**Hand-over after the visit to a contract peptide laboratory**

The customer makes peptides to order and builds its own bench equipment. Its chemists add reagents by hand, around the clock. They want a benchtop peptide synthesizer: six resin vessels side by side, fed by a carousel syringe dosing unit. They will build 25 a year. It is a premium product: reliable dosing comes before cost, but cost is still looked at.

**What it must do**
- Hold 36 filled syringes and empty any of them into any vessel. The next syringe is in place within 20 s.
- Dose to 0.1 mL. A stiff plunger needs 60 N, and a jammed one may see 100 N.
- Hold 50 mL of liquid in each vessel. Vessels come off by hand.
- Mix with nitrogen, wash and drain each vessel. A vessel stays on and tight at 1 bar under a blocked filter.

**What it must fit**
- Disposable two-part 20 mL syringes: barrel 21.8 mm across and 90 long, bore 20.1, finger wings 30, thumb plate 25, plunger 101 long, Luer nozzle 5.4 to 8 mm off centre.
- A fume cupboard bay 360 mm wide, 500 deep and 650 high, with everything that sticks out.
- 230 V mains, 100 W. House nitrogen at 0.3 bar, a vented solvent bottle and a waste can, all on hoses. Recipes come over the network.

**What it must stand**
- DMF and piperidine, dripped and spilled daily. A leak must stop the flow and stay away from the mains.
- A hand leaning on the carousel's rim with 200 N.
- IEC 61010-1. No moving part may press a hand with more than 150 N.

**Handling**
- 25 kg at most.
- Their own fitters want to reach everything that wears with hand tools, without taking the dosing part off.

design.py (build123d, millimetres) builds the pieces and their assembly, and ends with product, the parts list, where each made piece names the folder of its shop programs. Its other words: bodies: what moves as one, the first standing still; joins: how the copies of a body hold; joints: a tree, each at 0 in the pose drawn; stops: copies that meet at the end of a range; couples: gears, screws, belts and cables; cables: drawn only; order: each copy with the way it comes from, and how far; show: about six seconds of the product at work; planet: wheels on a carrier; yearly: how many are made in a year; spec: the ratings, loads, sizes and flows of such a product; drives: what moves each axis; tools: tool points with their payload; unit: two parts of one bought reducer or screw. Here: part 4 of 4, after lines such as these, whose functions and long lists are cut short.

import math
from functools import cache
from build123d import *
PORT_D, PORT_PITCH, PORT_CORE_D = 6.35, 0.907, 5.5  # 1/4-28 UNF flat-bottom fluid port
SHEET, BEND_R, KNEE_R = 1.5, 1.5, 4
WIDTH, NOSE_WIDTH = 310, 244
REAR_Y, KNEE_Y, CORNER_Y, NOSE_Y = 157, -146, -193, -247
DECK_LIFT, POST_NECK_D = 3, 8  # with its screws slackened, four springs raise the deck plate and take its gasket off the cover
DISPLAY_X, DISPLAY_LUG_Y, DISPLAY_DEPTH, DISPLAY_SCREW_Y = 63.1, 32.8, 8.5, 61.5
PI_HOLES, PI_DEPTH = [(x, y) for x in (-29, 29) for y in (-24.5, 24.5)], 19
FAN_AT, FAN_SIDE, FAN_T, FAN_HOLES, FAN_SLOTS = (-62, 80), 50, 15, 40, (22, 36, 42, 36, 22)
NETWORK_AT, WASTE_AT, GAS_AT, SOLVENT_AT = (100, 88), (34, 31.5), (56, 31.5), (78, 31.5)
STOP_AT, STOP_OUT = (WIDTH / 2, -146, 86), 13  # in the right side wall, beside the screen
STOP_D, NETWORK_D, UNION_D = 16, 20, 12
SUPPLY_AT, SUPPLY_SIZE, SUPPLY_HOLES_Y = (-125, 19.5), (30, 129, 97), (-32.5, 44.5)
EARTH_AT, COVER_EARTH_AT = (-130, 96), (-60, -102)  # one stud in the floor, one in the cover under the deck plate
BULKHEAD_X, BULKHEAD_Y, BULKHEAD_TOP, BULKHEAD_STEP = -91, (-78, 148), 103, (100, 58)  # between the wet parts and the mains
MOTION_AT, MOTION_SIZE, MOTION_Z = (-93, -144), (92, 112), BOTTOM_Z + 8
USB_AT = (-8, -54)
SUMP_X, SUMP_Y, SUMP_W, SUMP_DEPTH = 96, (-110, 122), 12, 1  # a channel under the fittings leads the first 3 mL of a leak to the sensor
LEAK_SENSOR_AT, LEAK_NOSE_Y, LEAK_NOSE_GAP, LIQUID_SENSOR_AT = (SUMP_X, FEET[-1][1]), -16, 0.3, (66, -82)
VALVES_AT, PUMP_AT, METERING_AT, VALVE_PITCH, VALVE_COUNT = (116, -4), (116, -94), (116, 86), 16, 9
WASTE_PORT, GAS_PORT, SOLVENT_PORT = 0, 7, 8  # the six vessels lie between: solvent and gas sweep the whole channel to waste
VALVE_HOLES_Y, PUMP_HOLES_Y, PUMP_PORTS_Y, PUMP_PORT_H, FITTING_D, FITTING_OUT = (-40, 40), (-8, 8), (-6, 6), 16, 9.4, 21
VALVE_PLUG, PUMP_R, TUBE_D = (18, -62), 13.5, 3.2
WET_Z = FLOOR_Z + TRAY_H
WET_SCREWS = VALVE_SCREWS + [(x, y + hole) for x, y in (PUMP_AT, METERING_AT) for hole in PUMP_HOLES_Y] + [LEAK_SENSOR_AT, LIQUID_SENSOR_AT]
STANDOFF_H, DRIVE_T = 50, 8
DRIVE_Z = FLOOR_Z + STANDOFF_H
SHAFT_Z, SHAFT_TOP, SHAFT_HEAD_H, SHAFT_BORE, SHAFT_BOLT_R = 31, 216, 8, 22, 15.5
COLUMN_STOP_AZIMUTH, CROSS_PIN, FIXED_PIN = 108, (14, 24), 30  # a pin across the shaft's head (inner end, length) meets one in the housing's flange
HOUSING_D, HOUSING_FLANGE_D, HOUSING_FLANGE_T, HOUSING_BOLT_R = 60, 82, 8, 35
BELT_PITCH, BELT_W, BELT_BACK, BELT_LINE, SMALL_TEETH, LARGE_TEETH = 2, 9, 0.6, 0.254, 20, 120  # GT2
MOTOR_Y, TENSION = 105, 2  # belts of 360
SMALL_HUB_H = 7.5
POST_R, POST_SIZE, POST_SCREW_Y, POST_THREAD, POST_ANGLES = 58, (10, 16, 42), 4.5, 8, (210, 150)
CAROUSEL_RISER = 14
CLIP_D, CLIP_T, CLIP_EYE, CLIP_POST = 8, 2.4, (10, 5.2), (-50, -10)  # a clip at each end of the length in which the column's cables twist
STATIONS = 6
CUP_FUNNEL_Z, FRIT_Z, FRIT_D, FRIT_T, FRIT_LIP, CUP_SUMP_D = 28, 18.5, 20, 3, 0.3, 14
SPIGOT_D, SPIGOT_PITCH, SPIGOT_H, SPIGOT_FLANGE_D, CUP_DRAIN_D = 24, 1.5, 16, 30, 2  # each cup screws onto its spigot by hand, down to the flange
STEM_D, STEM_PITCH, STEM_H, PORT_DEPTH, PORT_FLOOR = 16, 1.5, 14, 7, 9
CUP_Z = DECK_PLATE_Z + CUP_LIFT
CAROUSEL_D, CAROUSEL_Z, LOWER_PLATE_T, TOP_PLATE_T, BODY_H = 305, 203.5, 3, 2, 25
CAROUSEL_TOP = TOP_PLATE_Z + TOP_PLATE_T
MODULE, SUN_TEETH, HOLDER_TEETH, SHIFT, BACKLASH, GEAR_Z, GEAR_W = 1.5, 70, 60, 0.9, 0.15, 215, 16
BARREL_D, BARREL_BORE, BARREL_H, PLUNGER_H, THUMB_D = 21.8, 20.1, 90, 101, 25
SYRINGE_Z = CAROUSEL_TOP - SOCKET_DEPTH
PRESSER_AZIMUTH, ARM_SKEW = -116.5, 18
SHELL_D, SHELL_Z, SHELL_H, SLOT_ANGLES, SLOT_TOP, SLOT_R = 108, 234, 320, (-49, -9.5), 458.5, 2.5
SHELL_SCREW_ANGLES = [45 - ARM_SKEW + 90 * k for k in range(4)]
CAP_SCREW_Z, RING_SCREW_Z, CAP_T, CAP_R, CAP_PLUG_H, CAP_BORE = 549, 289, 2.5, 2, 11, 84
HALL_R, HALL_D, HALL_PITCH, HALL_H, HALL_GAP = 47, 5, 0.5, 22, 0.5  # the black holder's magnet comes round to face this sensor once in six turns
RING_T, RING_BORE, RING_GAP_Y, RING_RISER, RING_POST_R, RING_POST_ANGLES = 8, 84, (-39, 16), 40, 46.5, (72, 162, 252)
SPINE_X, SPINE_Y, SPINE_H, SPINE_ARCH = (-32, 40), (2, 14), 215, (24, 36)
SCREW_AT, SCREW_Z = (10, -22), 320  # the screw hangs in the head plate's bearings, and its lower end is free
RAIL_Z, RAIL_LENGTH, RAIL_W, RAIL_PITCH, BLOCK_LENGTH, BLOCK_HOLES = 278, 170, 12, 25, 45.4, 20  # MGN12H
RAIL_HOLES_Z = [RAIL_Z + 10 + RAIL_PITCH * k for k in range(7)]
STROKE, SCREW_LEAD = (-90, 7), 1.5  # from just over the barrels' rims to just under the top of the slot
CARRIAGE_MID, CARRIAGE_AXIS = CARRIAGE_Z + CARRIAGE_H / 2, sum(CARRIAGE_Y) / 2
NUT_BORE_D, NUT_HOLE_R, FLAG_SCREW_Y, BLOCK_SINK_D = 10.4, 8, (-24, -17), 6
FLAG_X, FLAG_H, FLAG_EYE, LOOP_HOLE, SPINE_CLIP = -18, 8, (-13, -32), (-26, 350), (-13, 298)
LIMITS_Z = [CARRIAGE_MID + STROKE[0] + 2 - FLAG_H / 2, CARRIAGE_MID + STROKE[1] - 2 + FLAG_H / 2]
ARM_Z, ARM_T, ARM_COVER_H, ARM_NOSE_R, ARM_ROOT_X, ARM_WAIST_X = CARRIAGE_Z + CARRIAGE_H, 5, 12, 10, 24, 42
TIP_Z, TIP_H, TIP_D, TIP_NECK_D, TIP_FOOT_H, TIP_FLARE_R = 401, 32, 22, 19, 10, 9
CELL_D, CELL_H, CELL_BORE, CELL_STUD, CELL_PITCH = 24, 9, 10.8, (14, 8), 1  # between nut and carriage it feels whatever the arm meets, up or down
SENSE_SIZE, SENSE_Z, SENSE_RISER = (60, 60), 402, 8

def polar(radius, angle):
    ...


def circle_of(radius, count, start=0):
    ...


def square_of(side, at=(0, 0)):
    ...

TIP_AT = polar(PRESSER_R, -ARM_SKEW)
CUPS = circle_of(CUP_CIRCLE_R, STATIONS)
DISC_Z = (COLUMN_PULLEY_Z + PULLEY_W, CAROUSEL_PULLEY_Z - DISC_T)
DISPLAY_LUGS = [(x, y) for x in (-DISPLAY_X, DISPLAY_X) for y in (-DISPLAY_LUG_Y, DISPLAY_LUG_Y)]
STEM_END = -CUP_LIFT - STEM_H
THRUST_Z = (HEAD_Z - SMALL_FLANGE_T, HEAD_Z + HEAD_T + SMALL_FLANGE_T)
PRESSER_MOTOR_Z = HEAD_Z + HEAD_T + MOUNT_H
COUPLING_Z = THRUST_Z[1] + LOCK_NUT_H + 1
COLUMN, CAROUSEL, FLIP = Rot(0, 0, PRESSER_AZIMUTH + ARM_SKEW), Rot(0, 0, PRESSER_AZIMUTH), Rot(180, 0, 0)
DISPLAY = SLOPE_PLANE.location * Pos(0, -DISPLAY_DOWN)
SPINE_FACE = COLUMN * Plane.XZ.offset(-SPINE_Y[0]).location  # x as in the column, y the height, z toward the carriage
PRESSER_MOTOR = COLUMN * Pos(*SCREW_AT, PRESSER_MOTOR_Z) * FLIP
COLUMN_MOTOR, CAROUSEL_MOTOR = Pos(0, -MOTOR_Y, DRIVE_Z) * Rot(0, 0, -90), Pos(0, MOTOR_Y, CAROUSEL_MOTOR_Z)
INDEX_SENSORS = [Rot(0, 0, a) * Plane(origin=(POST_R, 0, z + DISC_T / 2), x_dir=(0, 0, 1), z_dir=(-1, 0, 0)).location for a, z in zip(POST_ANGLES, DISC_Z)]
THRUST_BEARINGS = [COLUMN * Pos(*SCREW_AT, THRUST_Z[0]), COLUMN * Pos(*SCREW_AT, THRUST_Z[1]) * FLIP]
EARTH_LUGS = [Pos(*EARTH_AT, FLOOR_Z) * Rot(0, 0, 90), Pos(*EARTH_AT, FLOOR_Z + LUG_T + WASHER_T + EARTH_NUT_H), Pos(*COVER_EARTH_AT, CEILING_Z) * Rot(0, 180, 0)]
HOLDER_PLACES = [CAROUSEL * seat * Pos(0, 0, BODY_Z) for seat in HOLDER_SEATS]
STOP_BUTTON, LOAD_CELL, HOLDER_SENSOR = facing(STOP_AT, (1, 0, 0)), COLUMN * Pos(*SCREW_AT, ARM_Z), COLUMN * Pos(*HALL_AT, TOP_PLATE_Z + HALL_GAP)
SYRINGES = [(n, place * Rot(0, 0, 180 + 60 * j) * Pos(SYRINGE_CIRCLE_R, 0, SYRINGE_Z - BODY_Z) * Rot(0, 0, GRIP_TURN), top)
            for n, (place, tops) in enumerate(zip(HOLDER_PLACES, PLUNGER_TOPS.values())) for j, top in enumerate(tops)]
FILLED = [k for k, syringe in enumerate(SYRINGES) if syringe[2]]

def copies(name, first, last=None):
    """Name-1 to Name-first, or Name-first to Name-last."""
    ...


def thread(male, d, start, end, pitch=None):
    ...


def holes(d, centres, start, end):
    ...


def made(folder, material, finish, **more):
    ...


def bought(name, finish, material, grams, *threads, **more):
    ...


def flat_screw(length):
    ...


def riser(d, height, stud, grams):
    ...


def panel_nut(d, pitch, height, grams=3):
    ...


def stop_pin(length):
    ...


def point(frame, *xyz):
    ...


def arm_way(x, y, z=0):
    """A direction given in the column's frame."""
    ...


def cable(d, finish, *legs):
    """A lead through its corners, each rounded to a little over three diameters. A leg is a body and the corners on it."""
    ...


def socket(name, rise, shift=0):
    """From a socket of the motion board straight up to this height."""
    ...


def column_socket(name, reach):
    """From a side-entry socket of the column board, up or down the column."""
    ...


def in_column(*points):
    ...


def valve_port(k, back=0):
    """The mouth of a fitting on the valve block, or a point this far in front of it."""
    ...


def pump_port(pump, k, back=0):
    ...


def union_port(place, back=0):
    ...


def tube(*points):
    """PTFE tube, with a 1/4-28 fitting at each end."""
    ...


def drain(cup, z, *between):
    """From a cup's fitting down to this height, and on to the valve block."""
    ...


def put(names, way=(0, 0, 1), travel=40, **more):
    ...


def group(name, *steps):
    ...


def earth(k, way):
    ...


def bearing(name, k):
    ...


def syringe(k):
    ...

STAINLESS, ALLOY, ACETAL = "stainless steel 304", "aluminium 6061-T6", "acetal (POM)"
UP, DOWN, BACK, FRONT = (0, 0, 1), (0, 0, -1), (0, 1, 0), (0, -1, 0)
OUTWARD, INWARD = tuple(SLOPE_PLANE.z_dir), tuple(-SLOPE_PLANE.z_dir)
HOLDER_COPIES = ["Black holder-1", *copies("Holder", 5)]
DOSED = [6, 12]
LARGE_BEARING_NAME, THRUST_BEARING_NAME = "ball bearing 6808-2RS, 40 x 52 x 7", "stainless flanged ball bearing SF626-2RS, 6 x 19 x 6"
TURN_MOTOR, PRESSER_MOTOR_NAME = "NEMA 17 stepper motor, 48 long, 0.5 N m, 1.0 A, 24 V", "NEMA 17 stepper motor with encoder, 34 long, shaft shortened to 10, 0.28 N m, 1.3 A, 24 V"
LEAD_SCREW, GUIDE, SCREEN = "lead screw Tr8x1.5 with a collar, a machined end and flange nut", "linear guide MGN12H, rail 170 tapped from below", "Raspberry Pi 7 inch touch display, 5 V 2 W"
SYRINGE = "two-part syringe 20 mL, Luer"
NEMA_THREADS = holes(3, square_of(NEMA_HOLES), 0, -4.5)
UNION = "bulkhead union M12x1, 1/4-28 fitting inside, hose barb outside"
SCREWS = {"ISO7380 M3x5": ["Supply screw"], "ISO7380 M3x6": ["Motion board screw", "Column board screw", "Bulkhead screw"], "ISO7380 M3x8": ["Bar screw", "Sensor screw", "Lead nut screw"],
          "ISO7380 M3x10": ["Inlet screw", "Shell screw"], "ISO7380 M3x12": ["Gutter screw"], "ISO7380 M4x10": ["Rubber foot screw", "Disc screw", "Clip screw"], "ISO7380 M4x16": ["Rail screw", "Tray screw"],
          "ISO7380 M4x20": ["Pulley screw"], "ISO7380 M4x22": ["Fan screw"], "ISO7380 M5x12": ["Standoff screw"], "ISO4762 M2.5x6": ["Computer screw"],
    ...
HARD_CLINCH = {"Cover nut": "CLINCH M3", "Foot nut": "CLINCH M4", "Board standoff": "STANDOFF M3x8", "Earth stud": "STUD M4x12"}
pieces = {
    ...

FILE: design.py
    "Sun gear": made("sun_gear", ALLOY, "aluminium"),
    "Column foot": made("column_foot", ALLOY, "black anodised aluminium"),
    "Spine": made("spine", ALLOY, "black anodised aluminium"),
    "Head plate": made("head_plate", ALLOY, "black anodised aluminium"),
    "Thrust spacer": made("thrust_spacer", "stainless steel 303", "stainless steel"),
    "Motor mount": made("motor_mount", ALLOY, "aluminium"),
    "Shell ring": made("shell_ring", ALLOY, "black anodised aluminium"),
    "Column shell": made("column_shell", STAINLESS, "stainless steel"),
    "Column cap": made("column_cap", ACETAL, "black plastic"),
    "Carriage": made("carriage", ALLOY, "aluminium"),
    "Arm plate": made("arm_plate", ALLOY, "aluminium"),
    "Arm cover": made("arm_cover", ACETAL, "white plastic"),
    "Presser tip": made("presser_tip", ACETAL, "black plastic"),
    "Flag": made("flag", "PA12", "black plastic"),
    **{name: {"bought": size, "finish": "stainless steel"} for size, names in SCREWS.items() for name in names},
    **{name: {"bought": size, "finish": "stainless steel", "material": "stainless steel 420"} for name, size in HARD_CLINCH.items()},
    **{name: flat_screw(8) for name in ("Cover screw", "Display screw")},
    **{name: flat_screw(10) for name in ("Deck plate screw", "Tie screw", "Column cap screw")},
    "Standoff": bought("hexagon standoff M5x50, female-female", "stainless steel", "stainless steel 303", 14, thread(False, 5, 0, STANDOFF_H)),
    "Tie": bought("round standoff M3x25, 8 across, female-female", "aluminium", ALLOY, 3, thread(False, 3, 0, BODY_H)),
    "Carousel motor riser": riser(4, CAROUSEL_RISER, 7, 4),
    "Ring riser": riser(4, RING_RISER, 7, 13),
    "Clip post": riser(4, RING_RISER, 7, 13),
    "Cable clip": bought("P-clip 8 mm for an M4 screw", "white plastic", "PA6", 1),
    "Loop bush": bought("silicone sleeve 4.6 x 2.1, 12 long", "black rubber", "silicone", 0.2),
    "Column board riser": riser(3, SENSE_RISER, 6, 1.5),
    "Rubber foot": bought("screw-on rubber foot 20 x 10 with steel washer", "black rubber", "rubber", 3),
    "Stop pin": stop_pin(16),
    "Shaft stop pin": stop_pin(CROSS_PIN[1]),
    "Housing stop pin": stop_pin(FIXED_PIN),
    "Key": bought("parallel key DIN 6885 A 5x5x10", "steel", "steel C45", 2),
    "Main bearing outer": bought(LARGE_BEARING_NAME, "steel", "bearing steel 100Cr6", 21),
    "Main bearing inner": bought(LARGE_BEARING_NAME, "steel", "bearing steel 100Cr6", 12),
    "Wave spring": bought("wave spring for a 52 mm bearing, 51.5 x 47, 3 high when free, 90 N at 1.5", "stainless steel", "stainless spring steel 301", 2),
    "Thrust bearing outer": bought(THRUST_BEARING_NAME, "steel", "stainless steel 420", 7),
    "Thrust bearing inner": bought(THRUST_BEARING_NAME, "steel", "stainless steel 420", 2.5),
    "Turn motor stator": bought(TURN_MOTOR, "black paint", "steel", 360, *NEMA_THREADS),
    "Turn motor rotor": bought(TURN_MOTOR, "steel", "steel", 10),
    "Presser motor stator": bought(PRESSER_MOTOR_NAME, "black paint", "steel", 242, *NEMA_THREADS),
    "Presser motor rotor": bought(PRESSER_MOTOR_NAME, "steel", "steel", 8),
    "Motor pulley": bought("timing pulley GT2, 20 teeth, for 9 mm belt, bore 5", "aluminium", ALLOY, 7, thread(False, 3, (8, 0, SMALL_HUB_H / 2), (2.5, 0, SMALL_HUB_H / 2))),
    "Belt": bought("timing belt GT2 360 x 9", "black rubber", "rubber CR", 4),
    "Fork sensor": bought("slotted optical sensor with leads, 3.1 gap, 3.3 V", "black plastic", "PC", 2),
    "Lead screw": bought(LEAD_SCREW, "stainless steel", STAINLESS, 55, thread(True, 6, THRUST_Z[1] - 2 - SCREW_Z, COUPLING_Z - 0.5 - SCREW_Z)),
    "Lead nut": bought(LEAD_SCREW, "brass", "phosphor bronze", 12),
    "Coupling": bought("clamp beam coupling 5 x 5, 16 x 20", "aluminium", ALLOY, 8),
    "Rail": bought(GUIDE, "steel", "stainless steel 420", 110, *holes(4, [(0, z - RAIL_Z) for z in RAIL_HOLES_Z], 0, 5.5)),
    "Rail block": bought(GUIDE, "steel", "stainless steel 420", 54, *holes(3, square_of(BLOCK_HOLES), 13, 9.5)),
    "Load cell": bought("through-hole load cell 500 N, tension and compression, 24 x 9, M14x1 stud, 3.3 V", "stainless steel", STAINLESS, 24,
                        thread(True, CELL_STUD[0], 0, -CELL_STUD[1], CELL_PITCH), *holes(3, circle_of(NUT_HOLE_R, 4, 45), CELL_H, CELL_H - 6)),
    "Magnet": bought("PTFE-coated samarium-cobalt magnet 6 x 10", "white plastic", "steel", 2),
    "Holder sensor": bought("omnipolar magnetic proximity switch 1 mT, M5x0.5 x 22, with lead, 3.3 V", "stainless steel", "stainless steel 303", 3, thread(True, HALL_D, 0, HALL_H, HALL_PITCH)),
    "Holder sensor nut": panel_nut(HALL_D, HALL_PITCH, 2.5, 0.5),
    "Barrel": bought(SYRINGE, "clear", "PP", 6),
    "Plunger": bought(SYRINGE, "#00a88f plastic", "HDPE", 5),
    "O-ring": bought("O-ring 17.5 x 2, perfluoro rubber FFKM", "black rubber", "rubber FKM", 0.4),
    "Frit": bought("porous PTFE frit 20 x 3", "white plastic", "PTFE", 1),
    "Cup spring": bought("disc spring DIN 2093 C 31.5 x 16.3 x 0.8, 1.85 high when free, stainless", "stainless steel", "stainless spring steel 301", 3.6),
    "Fitting": bought("flangeless tube fitting 1/4-28 for 3.2 tube", "#d8c9a3 plastic", "PP", 1, thread(True, PORT_D, 0, PORT_DEPTH, PORT_PITCH)),
    "Valve block": bought("nine-way PTFE solenoid manifold valve with 1/4-28 ports and fittings, 24 V 1.5 W a coil", "white plastic", "PTFE", 420, *holes(4, [(0, y) for y in VALVE_HOLES_Y], 0, 8)),
    "Pump": bought("diaphragm liquid pump 24 V 5 W, PTFE head with 1/4-28 ports and fittings", "black plastic", "PP", 110, *holes(4, [(0, y) for y in PUMP_HOLES_Y], 0, 8)),
    "Metering pump": bought("solenoid metering pump, 80 microlitres a stroke, 10 Hz, 1 bar, 24 V 10 W pulsed, PTFE head with 1/4-28 ports and fittings", "black plastic", "PP", 160,
                            *holes(4, [(0, y) for y in PUMP_HOLES_Y], 0, 8)),
    "Needle valve": bought("bulkhead needle valve M12x1, 0.02 to 0.5 L/min, locking knob, 1/4-28 fitting inside, hose barb outside", "white plastic", "PP", 12, thread(True, UNION_D, 0, -12, 1)),
    "Leak sensor": bought("optical leak sensor with lead, 3.3 V", "white plastic", "PP", 6, thread(False, 4, 0, 8)),
    "Liquid sensor": bought("optical liquid sensor for 3.2 tube, with lead, 3.3 V", "black plastic", "PP", 4, thread(False, 4, 0, 8)),
    "Stepper driver": bought("DRV8825 stepper driver carrier, 24 V, 1.5 A a phase uncooled, 2.2 A with a heat sink", "purple plastic", "FR4", 2),
    "Driver heat sink": bought("self-adhesive heat sink 9 x 9 x 12", "aluminium", "aluminium 6063-T6", 1.5),
    **{name: bought(UNION, "white plastic", "PP", 4, thread(True, UNION_D, 0, -12, 1)) for name in ("Waste outlet", "Feed inlet")},
    **{name: panel_nut(UNION_D, 1, 4) for name in ("Waste outlet nut", "Feed inlet nut")},
    "Rear seal": bought("self-adhesive closed-cell EPDM strip 3 x 1.5, 306 long", "black rubber", "foam", 0.3),
    "Display seal": bought("bead of neutral-cure silicone sealant", "black rubber", "silicone", 0.5),
    "Display": bought(SCREEN, "black plastic", "glass", 200, *holes(3, DISPLAY_LUGS, -DISPLAY_DEPTH, 5 - DISPLAY_DEPTH), *holes(2.5, PI_HOLES, -PI_DEPTH, 6 - PI_DEPTH)),
    "LCD panel": bought(SCREEN, "#bcd6ee plastic", "glass", 77),
    "Computer": bought("Raspberry Pi 4 single-board computer, 5 V 6 W", "green plastic", "FR4", 46),
    "Power supply": bought("enclosed power supply 230 V to 24 V 100 W", "aluminium", "aluminium 5052-H32", 340, *holes(3, [(0, y) for y in SUPPLY_HOLES_Y], 0, 5)),
    "Mains inlet": bought("mains inlet IEC C14 with switch and 2 A fuse, 230 V", "black plastic", "PA6-GF30 V0", 25),
    "Earth lug": bought("ring terminal M4 for the earth wires", "tin", "copper", 1),
    "Earth washer": bought("toothed lock washer DIN 6798 A4.3", "stainless steel", STAINLESS, 0.2),
    "Fan": bought("fan 50 x 15, 24 V 1.5 W", "black plastic", "PBT-GF30 V0", 25),
    "Stop button": bought("latching stop switch 16 mm, normally closed, 24 V 5 A", "red plastic", "PC", 15, thread(True, STOP_D, 0, -12, 1)),
    "Stop button nut": panel_nut(STOP_D, 1, 3),
    "Network socket": bought("RJ45 panel coupler M20", "black plastic", "PA6-GF30", 12, thread(True, NETWORK_D, 0, -12, 1.5)),
    "Network socket nut": panel_nut(NETWORK_D, 1.5, 4),
}

bodies = {
    "base": ["Floor-1"],
    "column": ["Column shaft-1", "Shaft stop pin-1", *copies("Main bearing inner", 4), *copies("Short spacer", 2), "Long spacer-1", "Key-1", "Column pulley-1", "Index disc-1", *copies("Disc screw", 3),
               "Sun gear-1", *copies("Sun screw", 6), *copies("Dowel", 3), "Column foot-1", *copies("Column foot screw", 4), "Holder sensor-1", "Holder sensor nut-1",
               "Spine-1", *copies("Spine screw", 3), *copies("Spine dowel", 4), "Rail-1", *copies("Rail pin", 2), *copies("Rail screw", 7), *copies("Stop pin", 2),
               "Loop bush-1", "Cable clip-2", "Clip screw-2", *copies("Fork sensor", 3, 4), *copies("Sensor screw", 5, 8), *copies("Column board riser", 4), "Column board-1",
               *copies("Column board screw", 4), *copies("Ring riser", 3), "Shell ring-1", *copies("Ring screw", 3), *copies("Thrust bearing outer", 2),
               "Head plate-1", *copies("Head screw", 2), "Motor mount-1", *copies("Motor mount screw", 2), *copies("Motor screw", 5, 8),
               "Presser motor stator-1", "Column shell-1", "Column cap-1", *copies("Shell screw", 4), *copies("Column cap screw", 4)],
    "carousel": ["Hub-1", *copies("Main bearing outer", 3, 4), "Wave spring-2", "Carousel pulley-1", "Index disc-2", *copies("Pulley screw", 6), "Lower plate-1", *copies("Hub screw", 6),
                 "Carousel body-1", *copies("Tie", 6), *copies("Tie screw", 12), "Top plate-1"],
    "presser": ["Carriage-1", "Rail block-1", *copies("Carriage screw", 4), "Lead nut-1", *copies("Lead nut screw", 4), "Flag-1", *copies("Flag screw", 2), "Arm plate-1",
                *copies("Arm screw", 2), "Arm cover-1", *copies("Arm cover screw", 2), "Load cell-1", "Tip screw-1", "Presser tip-1"],
    "column rotor": ["Turn motor rotor-1", "Motor pulley-1", "Set screw-1"],
    "carousel rotor": ["Turn motor rotor-2", "Motor pulley-2", "Set screw-2"],
    "presser rotor": ["Lead screw-1", "Presser motor rotor-1", "Coupling-1", "Thrust nut-1", *copies("Thrust bearing inner", 2), "Thrust spacer-1"],
    **{f"holder {n + 1}": [holder] + [c for k in range(6 * n, 6 * n + 6) for c in syringe(k)[:1 if k in DOSED else 2]] for n, holder in enumerate(HOLDER_COPIES)},
    **{f"plunger {n + 1}": syringe(k)[1:] for n, k in enumerate(DOSED)},
}
bodies["holder 1"].append("Magnet-1")


def hinge(name, on, place, **more):
    return {"name": name, "type": "hinge", "on": on, "moves": name, "at": point(place, 0, 0, 0), "axis": list(UP), **more}


def plunger_travel(k):
    """Down to the barrel's floor, and up to its bead."""
    face = SYRINGES[k][2] - PLUNGER_H - SYRINGE_Z
    return [round(1.2 - face, 1), round(BARREL_H - 5.5 - face, 1)]


def dose(n, stroke):
    """The presser comes down on a plunger, pushes it by this stroke and goes back up."""
    touch = SYRINGES[DOSED[n - 1]][2] - TIP_Z
    return [{"move": {"presser": touch}, "seconds": 0.4}, {"move": {"presser": touch - stroke, f"plunger {n}": -stroke}, "seconds": 1.2}, {"move": {"presser": 0}, "seconds": 0.6}]


# The column stops either side of the housing's pin, a little short of a whole turn; all six vessels lie between.
STOP_GAP = math.degrees(math.asin(4 / HOUSING_BOLT_R))
COLUMN_RANGE = [round(COLUMN_STOP_AZIMUTH - PRESSER_AZIMUTH - ARM_SKEW + turn, 1) for turn in (STOP_GAP - 360, -STOP_GAP)]
joints = [
    hinge("column", "base", Pos(0, 0, DRIVE_Z), range=COLUMN_RANGE),
    hinge("carousel", "column", Pos(0, 0, CAROUSEL_Z)),
    {"name": "presser", "type": "slide", "on": "column", "moves": "presser", "at": point(SPINE_FACE, SCREW_AT[0], CARRIAGE_MID, 5.5), "axis": list(UP), "range": list(STROKE)},
    *(hinge(f"holder {n + 1}", "carousel", place) for n, place in enumerate(HOLDER_PLACES)),
    hinge("column rotor", "base", COLUMN_MOTOR),
    hinge("carousel rotor", "base", CAROUSEL_MOTOR),
    hinge("presser rotor", "column", THRUST_BEARINGS[0]),
    *({"name": f"plunger {n + 1}", "type": "slide", "on": f"holder {SYRINGES[k][0] + 1}", "moves": f"plunger {n + 1}", "at": point(SYRINGES[k][1], 0, 0, BARREL_H / 2),
       "axis": list(UP), "range": plunger_travel(k), "holds_by": syringe(k)} for n, k in enumerate(DOSED)),
]

# Service: with the cups off, the deck plate's front screw comes out and the other six are slackened by six turns; the springs raise it, and its gasket stands 2.5 over the cover.
# Without its eight screws the cover then slides forward, and is free after 240; its leads reach to 280, and have plugs.
# Board, valves, pumps and every tube fitting are then open from the sides, and a hexagon key reaches the motors' screws to tension the belts.
# Every pin and outer ring is pressed into its loose piece on the bench, so that no press works through a bearing.
# The endless belts are looped over their pulleys, and the O-rings are stretched into their grooves
RAISED = ["Deck plate-1", "Hub collar-1", "Deck gasket-1", *(copy for name in ("Cup spigot", "Cup spring", "Cup nut", "O-ring", "Fitting") for copy in copies(name, STATIONS))]
order = [
    put("Floor-1"),
    put([*copies("Foot nut", 4)]), put([*copies("Board standoff", 4), "Earth stud-1"], DOWN), put("Cover nut-1", (1, 0, 0)), put("Cover nut-2", (-1, 0, 0)),
    put(copies("Rubber foot", 4), DOWN), put(copies("Rubber foot screw", 4), DOWN),
    put([*copies("Standoff", 4), "Edge bar-1"], travel=120), put([*copies("Standoff screw", 4), *copies("Bar screw", 2)], DOWN),
    *earth(1, UP), *earth(2, UP),
    put("Mains inlet-1", BACK), put(copies("Inlet screw", 2), BACK), put(copies("Inlet nut", 2), FRONT, 15),
    put("Drip tray-1", travel=120),
    group("bulkhead", put("Bulkhead-1"), put(copies("Bulkhead nut", 2))), put("@bulkhead", travel=120), put(copies("Bulkhead screw", 2), DOWN),
    put(["Waste outlet-1", "Needle valve-1", "Feed inlet-1"], BACK), put("Fan-1", FRONT), put(copies("Fan screw", 4), BACK),
    put([*copies("Fan nut", 4), "Waste outlet nut-1", *copies("Feed inlet nut", 2)], FRONT),
    group("board", put("Motion board-1"), put(copies("Stepper driver", 3)), put(copies("Driver heat sink", 3))), put("@board", travel=120), put(copies("Motion board screw", 4)),
    put(["Power supply-1", "Valve block-1", "Pump-1", "Metering pump-1", "Leak sensor-1", "Liquid sensor-1"], travel=120), put([*copies("Supply screw", 2), *copies("Tray screw", len(WET_SCREWS))], DOWN),
    group("hub", put("Hub-1"), put(bearing("Main bearing", 3), DOWN), put("Carousel pulley-1", DOWN), put("Index disc-2", DOWN), put(copies("Pulley screw", 6), DOWN)),
    group("carousel motor", put(["Turn motor stator-2", "Turn motor rotor-2"]), put("Motor plate-1"), put(copies("Motor screw", 4)), put("Motor pulley-2"), put("Set screw-2", (1, 0, 0))),
    *(group(f"index sensor {k}", put(f"Sensor post-{k}"), put(f"Fork sensor-{k}", (*polar(-1, a), 0)), put(copies("Sensor screw", 2 * k - 1, 2 * k), (*polar(-1, a), 0)))
      for k, a in enumerate(POST_ANGLES, 1)),
    group("housing", put("Bearing housing-1"), put("Housing stop pin-1", DOWN), put(bearing("Main bearing", 2))),
    group("drive",
          put("Column shaft-1"), put("Dowel-1"), put("Shaft stop pin-1", arm_way(1, 0)), put(bearing("Main bearing", 1), travel=195), put(["Short spacer-1", "Wave spring-1"], travel=195),
          put("@housing", travel=195), put("Drive plate-1", travel=175), put(copies("Housing screw", 6)),
          put(["Turn motor stator-1", "Turn motor rotor-1"], DOWN), put(copies("Column motor screw", 4)), put("Motor pulley-1"), put("Set screw-1", FRONT),
          put("Key-1", arm_way(1, 0), 10), put("Column pulley-1", travel=155), {"put": ["Belt-1"], "in_place": "wound"}, put("Index disc-1", travel=145), put(copies("Disc screw", 3)),
          put("Short spacer-2", travel=145), put("@hub", travel=135), put(["Long spacer-1", "Wave spring-2"], travel=115), put(bearing("Main bearing", 4)),
          put(copies("Carousel motor riser", 4)), put("@carousel motor", travel=70), put(copies("Motor plate screw", 4)), {"put": ["Belt-2"], "in_place": "wound"},
          *(put(f"@index sensor {k}", (*polar(1, a), 0)) for k, a in enumerate(POST_ANGLES, 1)), put(copies("Post screw", 4), DOWN),
          put("Clip post-1", DOWN), put("Cable clip-1", DOWN), put("Clip screw-1", DOWN)),
    put("@drive", travel=120), put("Network socket-1", BACK), put("Network socket nut-1", FRONT), put("Edge bar-2"),
    group("gutter", put("Gutter-1"), put("Rear seal-1", FRONT)), put("@gutter", BACK), put(copies("Gutter screw", 2), BACK),
    put([*copies("Pillar", 4), *copies("Deck post", 4), "Slot strip-1"], travel=70), put(copies("Deck spring", 4)),
    group("vessels", put("Deck plate-1"), put("Hub collar-1"), put("Deck gasket-1", DOWN), put(copies("Cup spigot", 6)), put(copies("Cup spring", 6), DOWN), put(copies("Cup nut", 6), DOWN),
          {"put": copies("O-ring", 6), "in_place": "opened"}),
    put("@vessels", travel=130),
    *({"put": [f"Fitting-{k}"], "path": [[0, 0, -12], *([x, y, 0] for x, y in way)]}  # each with its tube, through the open sides
      for k, way in enumerate(([(100, 0)], [(140, 0)], [(-38, 0), (0, -330)], [(0, -260)], [(0, -190)], [(0, -190)]), 1)),
    group("screen", put(["Display-1", "LCD panel-1"], OUTWARD), put([*copies("Display bridge", 2), "Computer-1"], INWARD), put([*copies("Bridge screw", 4), *copies("Computer screw", 4)], INWARD)),
    group("cover", put("Cover-1"), put("Cover nut-3", DOWN), put("Earth stud-2"), *earth(3, DOWN), put("Stop button-1", (1, 0, 0)), put("Stop button nut-1", (-1, 0, 0)),
          put("@screen", INWARD), put(copies("Display screw", 4), OUTWARD), {"put": ["Display seal-1"], "in_place": "poured"}),
    put("@cover", FRONT, 420, aside={copy: [0, 0, DECK_LIFT] for copy in RAISED}), put([*copies("Cover screw", 4), *copies("Deck plate screw", 7)]),
    put("Cover screw-5", (-1, 0, 0)), put("Cover screw-6", (1, 0, 0)), put(copies("Cover screw", 7, 8), FRONT),
    group("table", put("Lower plate-1"), put("Carousel body-1"), put(copies("Tie", 6)), put(copies("Tie screw", 6), DOWN)),
    group("sun", put("Sun gear-1"), put(copies("Dowel", 2, 3))),
    put("@table"), put(copies("Hub screw", 6)), put("@sun"), put(copies("Sun screw", 6)),
    group("black holder", put("Black holder-1"), put("Magnet-1", DOWN)),
    put("@black holder"), put(HOLDER_COPIES[1:]), put("Top plate-1"), put(copies("Tie screw", 7, 12)),
    group("spine", put("Spine-1"), put(copies("Spine dowel", 2), DOWN), put(copies("Spine dowel", 3, 4)), put(copies("Rail pin", 2), arm_way(0, -1)),
          put(["Rail-1", "Rail block-1"], arm_way(0, -1)), put(copies("Rail screw", 7), arm_way(0, 1)), put(copies("Stop pin", 2), arm_way(0, -1)),
          put(copies("Fork sensor", 3, 4), arm_way(0, -1)), put(copies("Sensor screw", 5, 8), arm_way(0, -1)), put(copies("Column board riser", 4), arm_way(0, 1)),
          put(["Loop bush-1", "Cable clip-2"], arm_way(0, 1)), put("Clip screw-2", arm_way(0, 1)), put("Column foot-1", DOWN), put(copies("Spine screw", 3), DOWN), put("Holder sensor-1"), put("Holder sensor nut-1")),
    put("@spine"), put(copies("Column foot screw", 4)), put(copies("Ring riser", 3)), put("Shell ring-1", travel=190), put(copies("Ring screw", 3)),
    put("Column board-1", arm_way(0, 1)), put(copies("Column board screw", 4), arm_way(0, 1)),
    group("carriage", put("Carriage-1"), put("Load cell-1"), put(["Lead screw-1", "Lead nut-1"], travel=140), put(copies("Lead nut screw", 4)), put("Flag-1", arm_way(-1, 0)),
          put(copies("Flag screw", 2), arm_way(-1, 0)), put("Arm plate-1"), put(copies("Arm screw", 2)), put("Presser tip-1", DOWN), put("Tip screw-1"), put("Arm cover-1"), put(copies("Arm cover screw", 2))),
    put("@carriage", arm_way(0, -1), 60), put(copies("Carriage screw", 4), arm_way(0, -1)),
    group("head", put("Head plate-1"), put(bearing("Thrust bearing", 1), DOWN), put("Thrust spacer-1"), put(bearing("Thrust bearing", 2))),
    put("@head"), put(copies("Head screw", 2)), put("Thrust nut-1"), put("Coupling-1"),
    group("presser motor", put(["Presser motor stator-1", "Presser motor rotor-1"]), put("Motor mount-1", DOWN), put(copies("Motor screw", 5, 8), DOWN, 50)),
    put("@presser motor"), put(copies("Motor mount screw", 2), travel=60),
    put("Column shell-1", travel=330), put("Column cap-1"),
    *(put([f"Shell screw-{k}", f"Column cap screw-{k}"], arm_way(*polar(1, a))) for k, a in enumerate(SHELL_SCREW_ANGLES, 1)),
    *(step for k, (x, y) in enumerate(circle_of(130, STATIONS), 1) for step in (
        group(f"vessel {k}", put(f"Cup-{k}"), put(f"Frit-{k}", travel=50)), {"put": [f"@vessel {k}"], "path": [[0, 0, SPIGOT_H + 3], [x, y, 0]]})),
    {"put": syringe(0), "path": [[0, 0, 30], [*polar(120, PRESSER_AZIMUTH), 0]]},
    *(put(syringe(k), travel=120) for k in FILLED),
]

# Supply rails:
#   230 V, 0.5 A: inlet with fuse and switch -> brown and blue cores -> power supply; earth core -> floor stud -> power supply and cover stud.
#   24 V, 4.2 A: power supply -> supply lead -> J1 and its 4 A fuse on the motion board. It feeds the fan (J11) and the converter.
#   24 V switched, 3 A: the same through the stop button (J2). It feeds the three stepper drivers, the valves and both pumps.
#   5 V, 3 A: converter U1 -> Pico and shift register, and J12 -> one pair to the computer, one to the display.   3.3 V, 0.15 A: Pico -> sensors, encoder, load cell.
# Column motor: driver A3, J4. Carousel motor: A2, J3. Both are set to 1.4 A at the sine's peak, the windings' 1.0 A rms: 0.5 N m x 6 x 0.95 = 2.8 N m.
# Presser motor: A4, J5, 1.3 A peak, through the hollow shaft. Each driver has a heat sink, and is off between doses; a fault of any reaches the Pico, which stops and homes again.
# The computer talks to the Pico by USB. Index sensors: J7 and J8. Vessel, nitrogen and solvent valves: shift register U2, Q1 to Q8, J9. Pump and waste valve: Q9, J10 and J9.
# Metering pump: Q10, J13, 0.42 A. Leak sensor: J14; when it is wet, the metering pump stops and the valves shut. Liquid sensor: J15.
# Encoder, both limit sensors, holder sensor and load cell: column board, then J6 through the shaft. Over 30 N anywhere but on a plunger, the presser stops and backs off.
# Liquids, one vessel at a time: nitrogen at 0.3 bar passes the needle valve, set to 0.15 L/min, and bubbles up through the frit to mix the resin. The metering pump draws wash solvent
# from a vented bottle that stands below the machine, and counts it in at up to 48 mL/min. The pump drains the vessel; until the liquid sensor has seen that, it is not filled again.
# Between vessels, 1 mL of solvent and then nitrogen flush the valve block's channel from end to end, to waste.
PORT_Z, PUMP_PORT_Z, OVER_WING_Z, BUNDLE_Z, LOOP_Z, WASTE_Z = WET_Z + 8, WET_Z + PUMP_PORT_H, 50, 44, 15, 47
VALVE_PLUG_AT, BUNDLE_X = (VALVES_AT[0] + VALVE_PLUG[0], VALVES_AT[1] + VALVE_PLUG[1] - 12), 138
CLIP_Z, CLIP_Y = DRIVE_Z - RING_RISER - CLIP_T + CLIP_EYE[1], SPINE_Y[1] + CLIP_EYE[1]
TERMINAL = (SUPPLY_AT[0] + 13, SUPPLY_AT[1] + SUPPLY_SIZE[1] / 2 - 13)
DRY_X, FAN_LEAD_X, PICO_USB = BULKHEAD_X - 10, FAN_AT[0] - 22, (MOTION_AT[0] + USB_AT[0], MOTION_AT[1] + USB_AT[1], MOTION_Z + 4.5)
cables = [
    *(cable(2.4, finish, ("base", (x, REAR_Y - 26, z), (x, 120, z), (TERMINAL[0], 104, z), (*TERMINAL, z))) for finish, x, z in (("brown rubber", -109, 28), ("blue rubber", -119, 38))),
    cable(2.4, "green rubber", ("base", (EARTH_AT[0], REAR_Y - 26, 28), (EARTH_AT[0], 125, 28), point(EARTH_LUGS[0], 20, 0, 2), point(EARTH_LUGS[0], 14, 0, 2))),
    cable(2.4, "green rubber", ("base", point(EARTH_LUGS[1], 12, 0, 3.5), point(EARTH_LUGS[1], 12, 0, 30), (TERMINAL[0], 80, 46), (*TERMINAL, 46))),
    cable(2.4, "green rubber", ("base", point(EARTH_LUGS[1], 14, 0, 2), *((DRY_X, y, z) for y, z in ((EARTH_AT[1], 18), (-65, 18), (-65, 60), (70, 60), (70, 100), (-88, 100))),
                                point(EARTH_LUGS[2], 24, 0, 2), point(EARTH_LUGS[2], 14, 0, 2))),
    cable(4, "red rubber", ("base", *socket("supply", 113), (-121, 102, 113), (-121, 102, 84), (-118, TERMINAL[1], 84))),
    cable(3.5, "red rubber", ("base", *socket("stop", 80), (-111, -133, 80), (64, -133, 80), (64, -30, 80), (94, -30, 80), (94, *STOP_AT[1:]), point(STOP_BUTTON, 0, 0, -28))),
    *(cable(1.2, finish, ("base", *socket("fan", z, shift), (-96.5, -75, z), (-96.5, 108, z), (FAN_LEAD_X, 128, z), (FAN_LEAD_X, REAR_Y - SHEET - FAN_T, z)))
      for finish, shift, z in (("red rubber", -1.25, 93), ("black rubber", 1.25, 91.5))),
    cable(2, "grey rubber", ("base", *socket("column index", DISC_Z[0] + 4.5), *(point(INDEX_SENSORS[0], 4, y, 6) for y in (26, 3.15)))),
    cable(2, "grey rubber", ("base", *socket("carousel index", DISC_Z[1] + 4.5), (-70, -60, DISC_Z[1] + 4.5), *(point(INDEX_SENSORS[1], 4, y, 6) for y in (50, 3.15)))),
    cable(3.5, "black rubber", ("base", *socket("carousel motor", OVER_WING_Z), (-60, 55, OVER_WING_Z), (0, 55, 41.5), point(CAROUSEL_MOTOR, 0, -26.6, -42))),
    cable(3.5, "black rubber", ("base", *socket("column motor", OVER_WING_Z), (-40, -MOTOR_Y, OVER_WING_Z), (-40, -MOTOR_Y, 19.5), point(COLUMN_MOTOR, 0, -26.6, -42))),
    cable(3.5, "black rubber", ("base", *socket("presser motor", OVER_WING_Z), (-70, -140, OVER_WING_Z), (-70, -70, OVER_WING_Z), (-70, -2.1, CLIP_Z), (-3.4, -2.1, CLIP_Z), (-3.4, -2.1, SHAFT_Z + 5)),
          ("column", *in_column((3, -3, SHAFT_TOP), (3, -3, 250), (-0.9, CLIP_Y, 278), (-0.9, CLIP_Y, 310), (6, 40, 340), (10, 38, PRESSER_MOTOR_Z + 28)), point(PRESSER_MOTOR, 0, -26.6, -28))),
    cable(4, "grey rubber", ("base", *socket("column", OVER_WING_Z), (-82.5, -110, OVER_WING_Z), (-82.5, -70, OVER_WING_Z), (-82.5, 1.9, CLIP_Z), (-2.5, 1.9, CLIP_Z), (-2.5, 1.9, SHAFT_Z + 7)),
          ("column", *in_column((-3, -3, SHAFT_TOP), (-3, -3, 250), (-4.9, CLIP_Y, 278), (-4.9, CLIP_Y, 322), (16, 26.6, 348)), *column_socket("column", 14)[::-1])),
    cable(2.5, "grey rubber", ("column", *column_socket("encoder", 30), *in_column((20, 26, 490), (20, 26, PRESSER_MOTOR_Z + 40)), point(PRESSER_MOTOR, 4.5, -14.3, -40))),
    cable(2, "grey rubber", ("column", *column_socket("lower limit", 30), *in_column((-6, 26.6, 334), (-39, 20, 334), (-39, -4, 334), (FLAG_X - 4, -4, 334), (FLAG_X - 4, -4, LIMITS_Z[0] + 3.15)))),
    cable(2, "grey rubber", ("column", *column_socket("upper limit", 18), *in_column((-39, 22, 440), (-39, -4, 440), (FLAG_X - 4, -4, 440), (FLAG_X - 4, -4, LIMITS_Z[1] + 3.15)))),
    cable(2, "grey rubber", ("column", *column_socket("holder", 20), *in_column((-14, 38, 445), (-14, 37, 280)), *(point(HOLDER_SENSOR, 0, 0, HALL_H + rise) for rise in (8, 0)))),
    cable(2, "black rubber", ("presser", point(LOAD_CELL, *polar(CELL_D / 2, 203.5), CELL_H / 2), *in_column((*FLAG_EYE, ARM_Z + CELL_H / 2), (*FLAG_EYE, CARRIAGE_MID - 4))),
          ("column", *in_column((*FLAG_EYE, 300), (LOOP_HOLE[0], -12, 300), (LOOP_HOLE[0], -12, LOOP_HOLE[1]), (LOOP_HOLE[0], 26.6, LOOP_HOLE[1])), *column_socket("load cell", 14)[::-1])),
    cable(4, "grey rubber", ("base", *socket("valves", 40), (-30, -142, 40), (VALVE_PLUG_AT[0], -142, 40), (VALVE_PLUG_AT[0], -108, PORT_Z), (*VALVE_PLUG_AT, PORT_Z))),
    cable(2, "black rubber", ("base", *socket("pump", 55), (-50, -78, 55), (80, -78, 55), (80, PUMP_AT[1], 68), (PUMP_AT[0] - PUMP_R, PUMP_AT[1], 68))),
    cable(2, "black rubber", ("base", *socket("metering pump", BUNDLE_Z), *((x, y, BUNDLE_Z) for x, y in ((-115, -149), (BUNDLE_X, -149), (BUNDLE_X, 20))),
                              *((x, y, 56) for x, y in ((142, 50), (142, METERING_AT[1]), (METERING_AT[0] + PUMP_R, METERING_AT[1]))))),
    cable(2, "grey rubber", ("base", *socket("leak", BUNDLE_Z), *((x, y, BUNDLE_Z) for x, y in ((-109, -146), (BUNDLE_X - 3, -146), (BUNDLE_X - 3, 110))),
                             *((x, 118, WET_Z + 5) for x in (118, SUMP_X + 6)))),
    cable(2, "grey rubber", ("base", *socket("liquid", BUNDLE_Z), (-96, -143, BUNDLE_Z), (44, -143, BUNDLE_Z), *((x, LIQUID_SENSOR_AT[1], WET_Z + 6) for x in (44, LIQUID_SENSOR_AT[0] - 6)))),
    # the leads to the cover lie in loops
    cable(3, "red rubber", ("base", *socket("computer", 46, 2), (-90, -204, 34), *((x, y, LOOP_Z) for x, y in ((-40, -204), (45, -204), (45, -170), (-14, -170))),
                            *(point(DISPLAY, -14, 24.5, -PI_DEPTH - out) for out in (22, 10)))),
    cable(3, "red rubber", ("base", *socket("computer", 40, -2), *((x, y, LOOP_Z) for x, y in ((-118, -228), (98, -228), (98, -206), (60, -206))), *(point(DISPLAY, 10, y, -12) for y in (-58, -28)))),
    cable(3.5, "black rubber", ("base", PICO_USB, *((x, y, PICO_USB[2]) for x, y in ((PICO_USB[0], -214), (100, -214), (100, -155), (128, -155))), *(point(DISPLAY, x, -19, -28) for x in (128, 54.5)))),
    cable(0.3, "white plastic", ("base", point(DISPLAY, -32.5, 0, -9.8), point(DISPLAY, -42, 0, -9.8), point(DISPLAY, -42, 0, -24), point(DISPLAY, -31, 0, -24))),
    cable(4, "blue rubber", ("base", point(DISPLAY, 54.5, 18, -27), point(DISPLAY, 84, 18, -27),
                             *((x, y, NETWORK_AT[1]) for x, y in ((84, -140), (84, 70), (112, 70), (112, -70), (140, -70), (140, 90), (NETWORK_AT[0], 110), (NETWORK_AT[0], REAR_Y - 28))))),
    drain(5, PORT_Z, valve_port(1, 25), valve_port(1)),
    drain(4, PORT_Z, (-10, -50, PORT_Z), (35, -50, PORT_Z), valve_port(2, 35), valve_port(2)),
    drain(3, 42, (-52, -45, 42), (30, -45, 42), valve_port(3, 30), valve_port(3)),
    drain(2, 34, (44, 40, 34), valve_port(4, 43), valve_port(4)),
    drain(0, 60, valve_port(5, 17), valve_port(5)),
    drain(1, 42, valve_port(6, 29), valve_port(6)),
    tube(union_port(GAS_AT), union_port(GAS_AT, 20), (67, 76, PORT_Z), valve_port(GAS_PORT, 28), valve_port(GAS_PORT)),
    tube(union_port(SOLVENT_AT), union_port(SOLVENT_AT, 20), pump_port(METERING_AT, 1, 17), pump_port(METERING_AT, 1)),
    tube(pump_port(METERING_AT, 0), pump_port(METERING_AT, 0, 14), valve_port(SOLVENT_PORT, 14), valve_port(SOLVENT_PORT)),
    tube(valve_port(WASTE_PORT), valve_port(WASTE_PORT, 14), pump_port(PUMP_AT, 1, 14), pump_port(PUMP_AT, 1)),
    tube(pump_port(PUMP_AT, 0), *((LIQUID_SENSOR_AT[0], y, PUMP_PORT_Z) for y in (PUMP_AT[1] + PUMP_PORTS_Y[0], -70)), (58, -45, WASTE_Z), (58, 70, WASTE_Z), union_port(WASTE_AT, 20), union_port(WASTE_AT)),
]

product = {
    "name": "Carousel syringe dosing unit",
    "yearly": 25,
    "pieces": pieces,
    "bodies": bodies,
    "joins": [
        *([nut, "Floor-1", "press"] for nut in [*copies("Foot nut", 4), *copies("Cover nut", 2), *copies("Board standoff", 4), "Earth stud-1"]),
        ["Cover nut-3", "Cover-1", "press"], ["Earth stud-2", "Cover-1", "press"], *([nut, "Bulkhead-1", "press"] for nut in copies("Bulkhead nut", 2)),
        ["Loop bush-1", "Spine-1", "press"], ["Magnet-1", "Black holder-1", "press"],
        ["Hub collar-1", "Deck plate-1", "weld"], ["Deck gasket-1", "Deck plate-1", "glue"], *(["Display seal-1", side, "glue"] for side in ("Cover-1", "Display-1")),
        ["Rear seal-1", "Gutter-1", "glue"], *([driver, "Motion board-1", "solder"] for driver in copies("Stepper driver", 3)),
        *([sink, driver, "glue"] for sink, driver in zip(copies("Driver heat sink", 3), copies("Stepper driver", 3))),
        ["Main bearing outer-2", "Bearing housing-1", "press"], ["Main bearing outer-3", "Hub-1", "press"],
        ["Shaft stop pin-1", "Column shaft-1", "press"], ["Housing stop pin-1", "Bearing housing-1", "press"],
        *([ring, "Head plate-1", "press"] for ring in copies("Thrust bearing outer", 2)),
        ["Dowel-1", "Column shaft-1", "press"], *([pin, "Sun gear-1", "press"] for pin in copies("Dowel", 2, 3)),
        *([pin, "Spine-1", "press"] for pin in [*copies("Stop pin", 2), *copies("Spine dowel", 4), *copies("Rail pin", 2)]),
        ["Coupling-1", "Lead screw-1", "clamp"], ["Coupling-1", "Presser motor rotor-1", "clamp"],
        *([frit, cup, "snap"] for frit, cup in zip(copies("Frit", 6), copies("Cup", 6))),
        *([f"Barrel-{k + 1}", HOLDER_COPIES[n], "rests"] for k, (n, place, top) in enumerate(SYRINGES)),
    ],
    "joints": joints,
    "stops": [{"joint": "presser", "at": end, "between": ["Rail block-1", pin]} for end, pin in zip(STROKE, copies("Stop pin", 2))]
             + [{"joint": "column", "at": end, "between": ["Shaft stop pin-1", "Housing stop pin-1"]} for end in COLUMN_RANGE]
             + [{"joint": f"plunger {n + 1}", "at": end, "between": syringe(k)} for n, k in enumerate(DOSED) for end in plunger_travel(k)],
    "couples": [
        {"follows": "column rotor", "drive": "column", "between": ["Motor pulley-1", "Column pulley-1"], "belt": "Belt-1", "ratio": LARGE_TEETH / SMALL_TEETH},
        {"follows": "carousel rotor", "drive": "carousel", "between": ["Motor pulley-2", "Carousel pulley-1"], "belt": "Belt-2", "ratio": LARGE_TEETH / SMALL_TEETH},  # it follows the column's turn too
        {"follows": "presser rotor", "drive": "presser", "ratio": -360 / SCREW_LEAD, "between": ["Lead screw-1", "Lead nut-1"], "unit": True},
        *({"follows": f"holder {n + 1}", "drive": "carousel", "ratio": SUN_TEETH / HOLDER_TEETH, "between": [holder, "Sun gear-1"], "planet": True} for n, holder in enumerate(HOLDER_COPIES)),
    ],
    "drives": [
        {"joint": "column", "by": ["Turn motor stator-1", "Turn motor rotor-1"], "rated": 1.5, "peak": 2.8, "speed": 90, "brake": False},
        {"joint": "carousel", "by": ["Turn motor stator-2", "Turn motor rotor-2"], "rated": 1.5, "peak": 2.8, "speed": 90, "brake": False, "with": "column"},
        {"joint": "presser", "by": ["Presser motor stator-1", "Presser motor rotor-1"], "rated": 100, "peak": 200, "speed": 20, "brake": False},
    ],
    "tools": [{"on": "Presser tip-1", "at": point(COLUMN, *TIP_AT, TIP_Z), "payload_kg": 6}],
    "cables": cables,
    "order": order,
    "show": [
        {"move": {"carousel": -60}, "seconds": 1},
        *dose(1, 47),
        {"move": {"column": 60, "carousel": -120}, "seconds": 1.2},
        *dose(2, 45),
        {"move": {"column": 0, "carousel": 0}, "seconds": 1.2},
    ],
    "spec": {
        "grams": 18250,
        "size": [WIDTH + STOP_OUT, None, SHELL_Z + SHELL_H + CAP_T], "volts": 230, "watts": 100,
        "loads": [{"on": "Presser tip-1", "newtons": 100, "way": list(UP)}, {"on": "Black holder-1", "newtons": 100, "way": list(DOWN)},
                  {"on": "Top plate-1", "newtons": 200, "way": list(DOWN), "at": [CAROUSEL_D / 2 - 5, 0, CAROUSEL_TOP]},  # a hand that leans on the rim
                  {"on": "Cup-1", "newtons": 35, "way": list(UP)}],  # the metering pump's 1 bar under a blocked frit
        "flows": [{"of": "water", "bar": 1, "in": [*CUPS[0], CUP_Z + FRIT_Z - 1], "out": [*CUPS[0], CUP_Z + STEM_END - 9], "bore": 1.5}],  # solvent, to and from the frit
        "work": [{"drive": "presser", "by": "motor", "out": "presser", "travel": STROKE[1] - STROKE[0], "newtons": 60, "rated": 100}],
    },
}
